We sell 19-inch telecom cabinets. Customers keep asking where to stand small UPS units, modems, tower cases and batteries that have no rack ears, so we need a fixed, perforated shelf.

1. Load: 90 kg at rest, evenly spread. No point of the deck may sag more than 2 mm, or tall cases will lean.
2. Fixing: the side faces of our uprights are 464 mm apart and take M6 cage nuts, all at one level. Front to rear, the holes are 250 mm apart in one frame and 190 mm in the other. One shelf must suit both.
3. Room: 350 mm of clear depth, centred on the holes, and no more than 25 mm of height. Equipment needs a flat area of at least 400 x 260 mm.
4. Access: the front opening is only 450 mm wide. The shelf must go in through it with 5 rack units (222 mm) of free height.
5. Fitting: one person, with nobody holding the shelf. Once fixed, it must not lift off or shift under a 250 N horizontal push.
6. Air and tying down: at least 7% of the deck open to rising air, spread over its area. A 20 mm hook-and-loop strap must pass through it.
7. Earthing: bonded to the cabinet frame through its fixings, 0.1 ohm or less, without a separate lead.
8. Surroundings: indoors, 0 to 45 °C. Black, to match the cabinets.
9. Mass: 2.5 kg at most, without fixings.
10. Volume and cost: 4,000 a year, at 14 euros or less each, fixings included.
11. Maker: a general sheet metal firm with laser, punching, shearing, presses, brakes, arc and spot welding, and wet and powder painting. It buys in fasteners, plating, extrusions, mouldings and castings.

**Design reasoning**

**What 90 kg asks of a thin shelf**

I size for 100 kg, which leaves about a tenth over the heaviest load. That is 981 N, or 245 N on each of four fixings. Sag will govern the deck, because it is wide and only 25 mm of height is allowed.

**Four corners, not two ears**

A shelf hung from the front posts alone would be easy to fit. But 90 kg centred 150 mm behind the posts makes a moment of 883 N x 0.15 m = 132 N m. Within 25 mm of height, that needs a couple of at least 5.3 kN. I therefore hang the shelf from all four uprights, where the fixings see mainly weight.

The body is a tray, open side down, 463 x 300 x 22 mm. Its flanges stiffen the edges, and the two side ones carry the fixings. The width leaves 0.5 mm a side between the uprights, less the paint.

The tray is wider than the front opening, so it goes in tilted. At 18 degrees it measures 463 cos 18° + 22 sin 18° = 447 mm across and 164 mm high. That passes the 450 mm opening and leaves 58 mm of the free height for clearing the screws.

**Keeping the deck flat without a heavy sheet**

The simplest deck is one plain sheet. Treated as a plate resting on its four edges, a 2 mm sheet sags about 3 mm at 100 kg. The next common gauge, 2.5 mm, brings the tray to about 3.0 kg and breaks the mass limit. Aluminium has a third of steel's stiffness, so it needs a sheet of about 3.5 mm. That is light enough, but at several times steel's price per kilogram it would take a large share of the 14 euros.

I use 1.5 mm S235 steel with two ribs across the width, 20 mm each side of the middle. Each rib takes an 85 mm strip of the load, 85/300 x 981 = 278 N. With the 17 mm band of deck above it, the section has a second moment of about 1,500 mm⁴. Over 460 mm it sags 5WL³/384EI = 1.1 mm, with about 96 MPa at the foot. The front and rear flanges, worked the same way, sag about 0.45 mm.

A single rib in the middle would lie under a row of vents. Two ribs fit the solid bands beside that row.

**Vents that leave the deck its strength**

Small round holes would pass air but not a 20 mm strap, and holes wide enough for the strap would catch the feet of small equipment. I choose slots of 30 x 6 mm, whose straight part is 24 mm long. There are 77 on a 40 mm pitch, in 11 columns and 7 rows, so every part of the deck breathes.

They slant at 45 degrees. Slots lying across the width would leave only 10 mm of steel in every 40 to carry bending from front to rear. Slots running front to rear would leave 10 mm bands, too narrow for the ribs. Slanted, each slot takes only 8.5 mm from a cut through its middle, whether the cut runs across the width or from front to rear, and 17 mm solid bands remain in both directions.

**Hanging it single-handed**

Plain holes would need a second person to hold the tray while the screws go in. I use T-slots open at the lower edge. The fitter starts four M6 screws, lowers the tray over them and slides it forward or back. The slot's upper edge rests on the shank, and the slide is up to 9.5 mm from the stem. There the whole shank is past the stem, above a lip that stops the tray lifting.

Head and stem are 7 mm wide, M6 clearance. The stem's mouth opens to 12 mm to find the screw. The flange height adds up as 6.5 mm of lip, 7 mm of slot, 5.5 mm of flat steel and 3 mm of bend: 22 mm. A 12 mm washer then clears the bend by 2.5 mm.

Each corner has two slots, with stems 25 and 55 mm from the end of the tray. The outer four suit holes 250 mm apart, the inner four 190 mm. One long slot would leave a long, shallow strip carrying the load above it.

**A Z for the ribs**

Each rib is a Z of 1.2 mm S235: 16 mm top flange, 12 mm overall depth, 10 mm foot, 455 mm long. The foot points away from the top flange, so a welding electrode can reach the flange from below; the foot of a channel would be in the way. The rib ends 8.5 mm above the tray's lower edge.

Twelve spot welds hold each rib to the deck. A flat electrode on the deck keeps its top smooth. I estimate 900 N on an end weld; on a 5.5 mm nugget that is 900/23.8 = 38 MPa.

**Making 4,000 a year for 14 euros**

A press tool for a blank of about 500 x 340 mm is hard to pay for. If it cost 60,000 euros, three years' output would carry 5 euros a shelf. A turret punch and press brake need only small standard tools, and the vents share one obround tool at one angle. The blank is sheared to size, 14 from a 2500 x 1250 mm sheet.

The cost aim also decides the corners. They stay open, each flange stopping 4 mm short of its neighbour's outer face. This saves four welds and their grinding, gives room to fold and lets the wash drain. A 1 mm radius ends each notch.

Ribs are cropped from coil as wide as the rib is long, without scrap, and need two folds. Black powder coat, about 80 µm, goes on after welding.

**Earthing through the paint**

Paint would insulate the tray. A land of 62 x 14 mm inside the right flange, round the two rear T-slots, is masked from the powder. A toothed washer there bites bare steel and bonds the tray through its screw and cage nut. The land covers the washer at every slide position.

**Bought parts**

A bag holds four M6 x 12 pan head screws, four washers (one toothed) and four cage nuts, all zinc plated.

**Order of assembly**

1. Shear, punch and deburr the blank; crop and fold the ribs.
2. Fold the side flanges, then front and rear.
3. Spot weld the ribs under the deck, both feet to the rear.
4. Clean, mask the land, coat, bake and unmask.
5. Try an M6 screw in every T-slot, then pack with the fixings.

**Check against the brief**

- **Load and sag:** to be tested. I estimate 1.2 to 1.3 mm at 100 kg, against 2 mm.
- **Both frames:** holes met, with stems 250 and 190 mm apart. The coated tray is 463.2 mm wide between faces 464 mm apart, so its width must not grow by more than 0.4 mm, or it will jam as it is levelled. ISO 2768-m allows 0.8 mm, so this fit stays open until the drawing sets a closer limit or a narrower tray.
- **Room:** met. The tray is 300 mm deep, or 319 mm over its full slide, and 22.2 mm high when coated (350 and 25 mm allowed). The flat deck is 457 x 294 mm (400 x 260 mm needed).
- **Access:** met. Tilted, the tray is 447 mm across and 164 mm high, against 450 and 222 mm.
- **One fitter, no lifting:** met by the open T-slots and their lips.
- **250 N push:** met by calculation. At 4 N m each screw clamps with about 3,300 N; four at a friction of 0.15 hold 2,000 N.
- **Air:** met. About 9% is open after coating, and about 8% if the parts above the rib feet are not counted; 7% is asked.
- **Strap:** met, by 24 mm of straight slot. Beside a rib it must be turned past the foot, 10.8 mm below the deck.
- **Earthing:** to be tested for 0.1 ohm. If the uprights are painted, which the buyer must say, the cage nuts need teeth that cut through.
- **Indoors, black:** met by the powder coat, which 0 to 45 °C doesn't harm. The bare land needs contact grease against rust, and the cabinets' exact black is still to be asked.
- **Mass:** met, 2.09 kg bare and about 2.13 kg coated, of 2.5 kg.
- **Cost:** not costed. Plain steel, standard tools and open corners serve it, but a price with fixings must confirm the 14 euros.

Two weak spots stay open; the third is a trade-off within the brief:

- At 100 kg the corner notches just reach yield on the inner slots with tight screws. With loose screws, the T-slots and corners both pass it locally. I estimate a lasting sag of hundredths of a millimetre, to be tested; the screws must be tight before loading. Before release the notches need a larger radius or welded corners, and the T-slots more steel above them, for which 2.8 mm of height is left.
- The neck between two T-slots is 4 mm wide. A sideways push at the tab's lower edge bends it at 235 MPa x 1.5 mm³ / 10 mm = 35 N, so it needs care until fitted. The slots must be shortened: at 22 mm the neck doubles and the shank still passes the stem.
- The shelf cannot be changed in a full rack, because it needs the free height to tilt out.

design.py (build123d, millimetres) builds the pieces and their assembly, and ends with product, the parts list, where each made piece names the folder of its shop programs. Its other words: bodies: what moves as one, the first standing still; joins: how the copies of a body hold; order: each copy with the way it comes from, and how far; stands: false if it is held, hung or bolted down; mounted: what a wall, door or bench holds; part_of: the larger machine; carries: the load of its use; yearly: how many are made in a year; spec: the ratings, loads, sizes and flows of such a product; tools: tool points with their payload.

FILE: design.py
"""Fixed perforated shelf for a 19-inch cabinet: a punched and folded steel tray on two ribs, powder coated."""
from build123d import *


# Tray
WIDTH = 463
DEPTH = 300
HEIGHT = 22
SHEET = 1.5
BEND_R = SHEET  # inside radius
OUTER_R = BEND_R + SHEET
RELIEF_R = 1  # round end of each open corner, just past the bends
CORNER_GAP = OUTER_R + RELIEF_R  # from a flange's end to the outside of its neighbour

# Vents in the deck
VENT_L = 30
VENT_W = 6
VENT_ANGLE = 45
VENT_PITCH = 40
VENT_COLUMNS = 11
VENT_ROWS = 7

# T-slots: they drop over M6 screws in the uprights, then slide so that the lips hold the shelf down
SLOT_W = 7  # head and stem: M6 clearance, ISO 273 coarse
SLOT_L = 26
SLOT_Z = 10
SLOT_END = 25  # front or rear face to the outer stem
SLOT_PITCH = 30
LEAD_IN = 2.5  # chamfer at the stem's mouth
SLOT_Y = [end * (DEPTH / 2 - SLOT_END - i * SLOT_PITCH) for end in (-1, 1) for i in range(2)]

# Earth land: bare steel inside the right flange round its rear T-slots, for the screw's toothed washer
LAND_L = 62
LAND_H = 14
LAND_Y = DEPTH / 2 - SLOT_END - SLOT_PITCH / 2

# Z-ribs under the solid bands on each side of the middle row of vents
RIB_SHEET = 1.2
RIB_BEND_R = RIB_SHEET
RIB_L = WIDTH - 2 * CORNER_GAP
RIB_TOP = 16  # the flange that lies on the deck
RIB_H = 12
RIB_FOOT = 10
RIB_Y = [-VENT_PITCH / 2, VENT_PITCH / 2]

RATED_KG = 100  # static, evenly spread, with the four screws tight


def make_shelf():
    with BuildPart() as shelf:
        # Deck with the side flanges, then with the front flange and a like one at the rear
        for plane, span, length in ((Plane.XZ, WIDTH, DEPTH), (Plane.YZ, DEPTH, WIDTH)):
            with BuildSketch(plane) as channel:
                Rectangle(span, HEIGHT, align=(Align.CENTER, Align.MIN))
                fillet(channel.vertices().group_by(Axis.Y)[-1], OUTER_R)
                RectangleRounded(span - 2 * SHEET, 2 * (HEIGHT - SHEET), BEND_R, mode=Mode.SUBTRACT)
            extrude(amount=length / 2 - CORNER_GAP, both=True)

        # Corner reliefs
        fillet(shelf.edges().filter_by(Axis.Z).group_by(Axis.Z)[-1].sort_by_distance((0, 0, 0))[:4], RELIEF_R)

        # Vents
        with BuildSketch(Plane.XY.offset(HEIGHT)):
            with GridLocations(VENT_PITCH, VENT_PITCH, VENT_COLUMNS, VENT_ROWS):
                SlotOverall(VENT_L, VENT_W, rotation=VENT_ANGLE)
        extrude(amount=-SHEET, mode=Mode.SUBTRACT)

        # T-slots in the right flange, and the same in the left one
        with BuildSketch(Plane.YZ):
            with Locations([(y, SLOT_Z) for y in SLOT_Y]):
                SlotOverall(SLOT_L, SLOT_W)
            with Locations([(y, 0) for y in SLOT_Y]):
                Rectangle(SLOT_W, SLOT_Z, align=(Align.CENTER, Align.MIN))
                Trapezoid(SLOT_W + 2 * LEAD_IN, LEAD_IN, 45, align=(Align.CENTER, Align.MIN))
        extrude(amount=WIDTH / 2, both=True, mode=Mode.SUBTRACT)
    return shelf.part


def make_rib():
    half = RIB_SHEET / 2
    web_y, foot_z = RIB_TOP / 2 - half, half - RIB_H
    with BuildPart() as rib:
        # Top flange, web and foot, along the middle of the sheet
        with BuildSketch(Plane.YZ):
            with BuildLine():
                FilletPolyline((-RIB_TOP / 2, -half), (web_y, -half), (web_y, foot_z),
                               (web_y - half + RIB_FOOT, foot_z), radius=RIB_BEND_R + half)
            trace(line_width=RIB_SHEET)
        extrude(amount=RIB_L / 2, both=True)
    return rib.part


if __name__ == "__main__":
    assembly = Compound(children=[
        Location((0, 0, 0)) * make_shelf(),  # Shelf-1
        *[Location((0, y, HEIGHT - SHEET)) * make_rib() for y in RIB_Y],  # Rib
    ])

product = {
    "name": "Fixed perforated rack shelf",
    "yearly": 4000,
    "pieces": {"Shelf": {"folder": "shelf", "material": "mild steel S235", "finish": "black paint"},
               "Rib": {"folder": "rib", "material": "mild steel S235", "finish": "black paint"}},
    "bodies": {"shelf": ["Shelf-1", "Rib-1", "Rib-2"]},
    # Twelve spot welds a rib, between the columns of vents; a flat electrode on the deck leaves its top smooth
    "joins": [["Rib-1", "Shelf-1", "weld"], ["Rib-2", "Shelf-1", "weld"]],
    "order": [{"put": ["Shelf-1"]}, {"put": ["Rib-1", "Rib-2"], "from": [0, 0, -1], "travel": 30}],
    "part_of": "19-inch cabinet",
    "stands": False,
    "mounted": ["Shelf-1"],  # held only at four T-slots, by M6 screws that stay in the uprights
    "carries": [{"on": ["Shelf-1"], "newtons": round(RATED_KG * 9.81)}],
    "spec": {
        "size": [WIDTH, DEPTH, HEIGHT],
        "grams": 2100,
        "rated_kg": RATED_KG,
        "mates": [],  # no ears: the T-slots meet side holes in the uprights, whose sizes are the cabinet maker's own
        # A fixed shelf, not changed in a filled rack: with the stems over its loosened screws it lifts off them.
        # It is wider than the opening between the front posts, and passes them tilted, with 4 U free.
        "swap": {"pull": [0, 0, 1], "grip": "Shelf-1", "tools": True},
    },
}
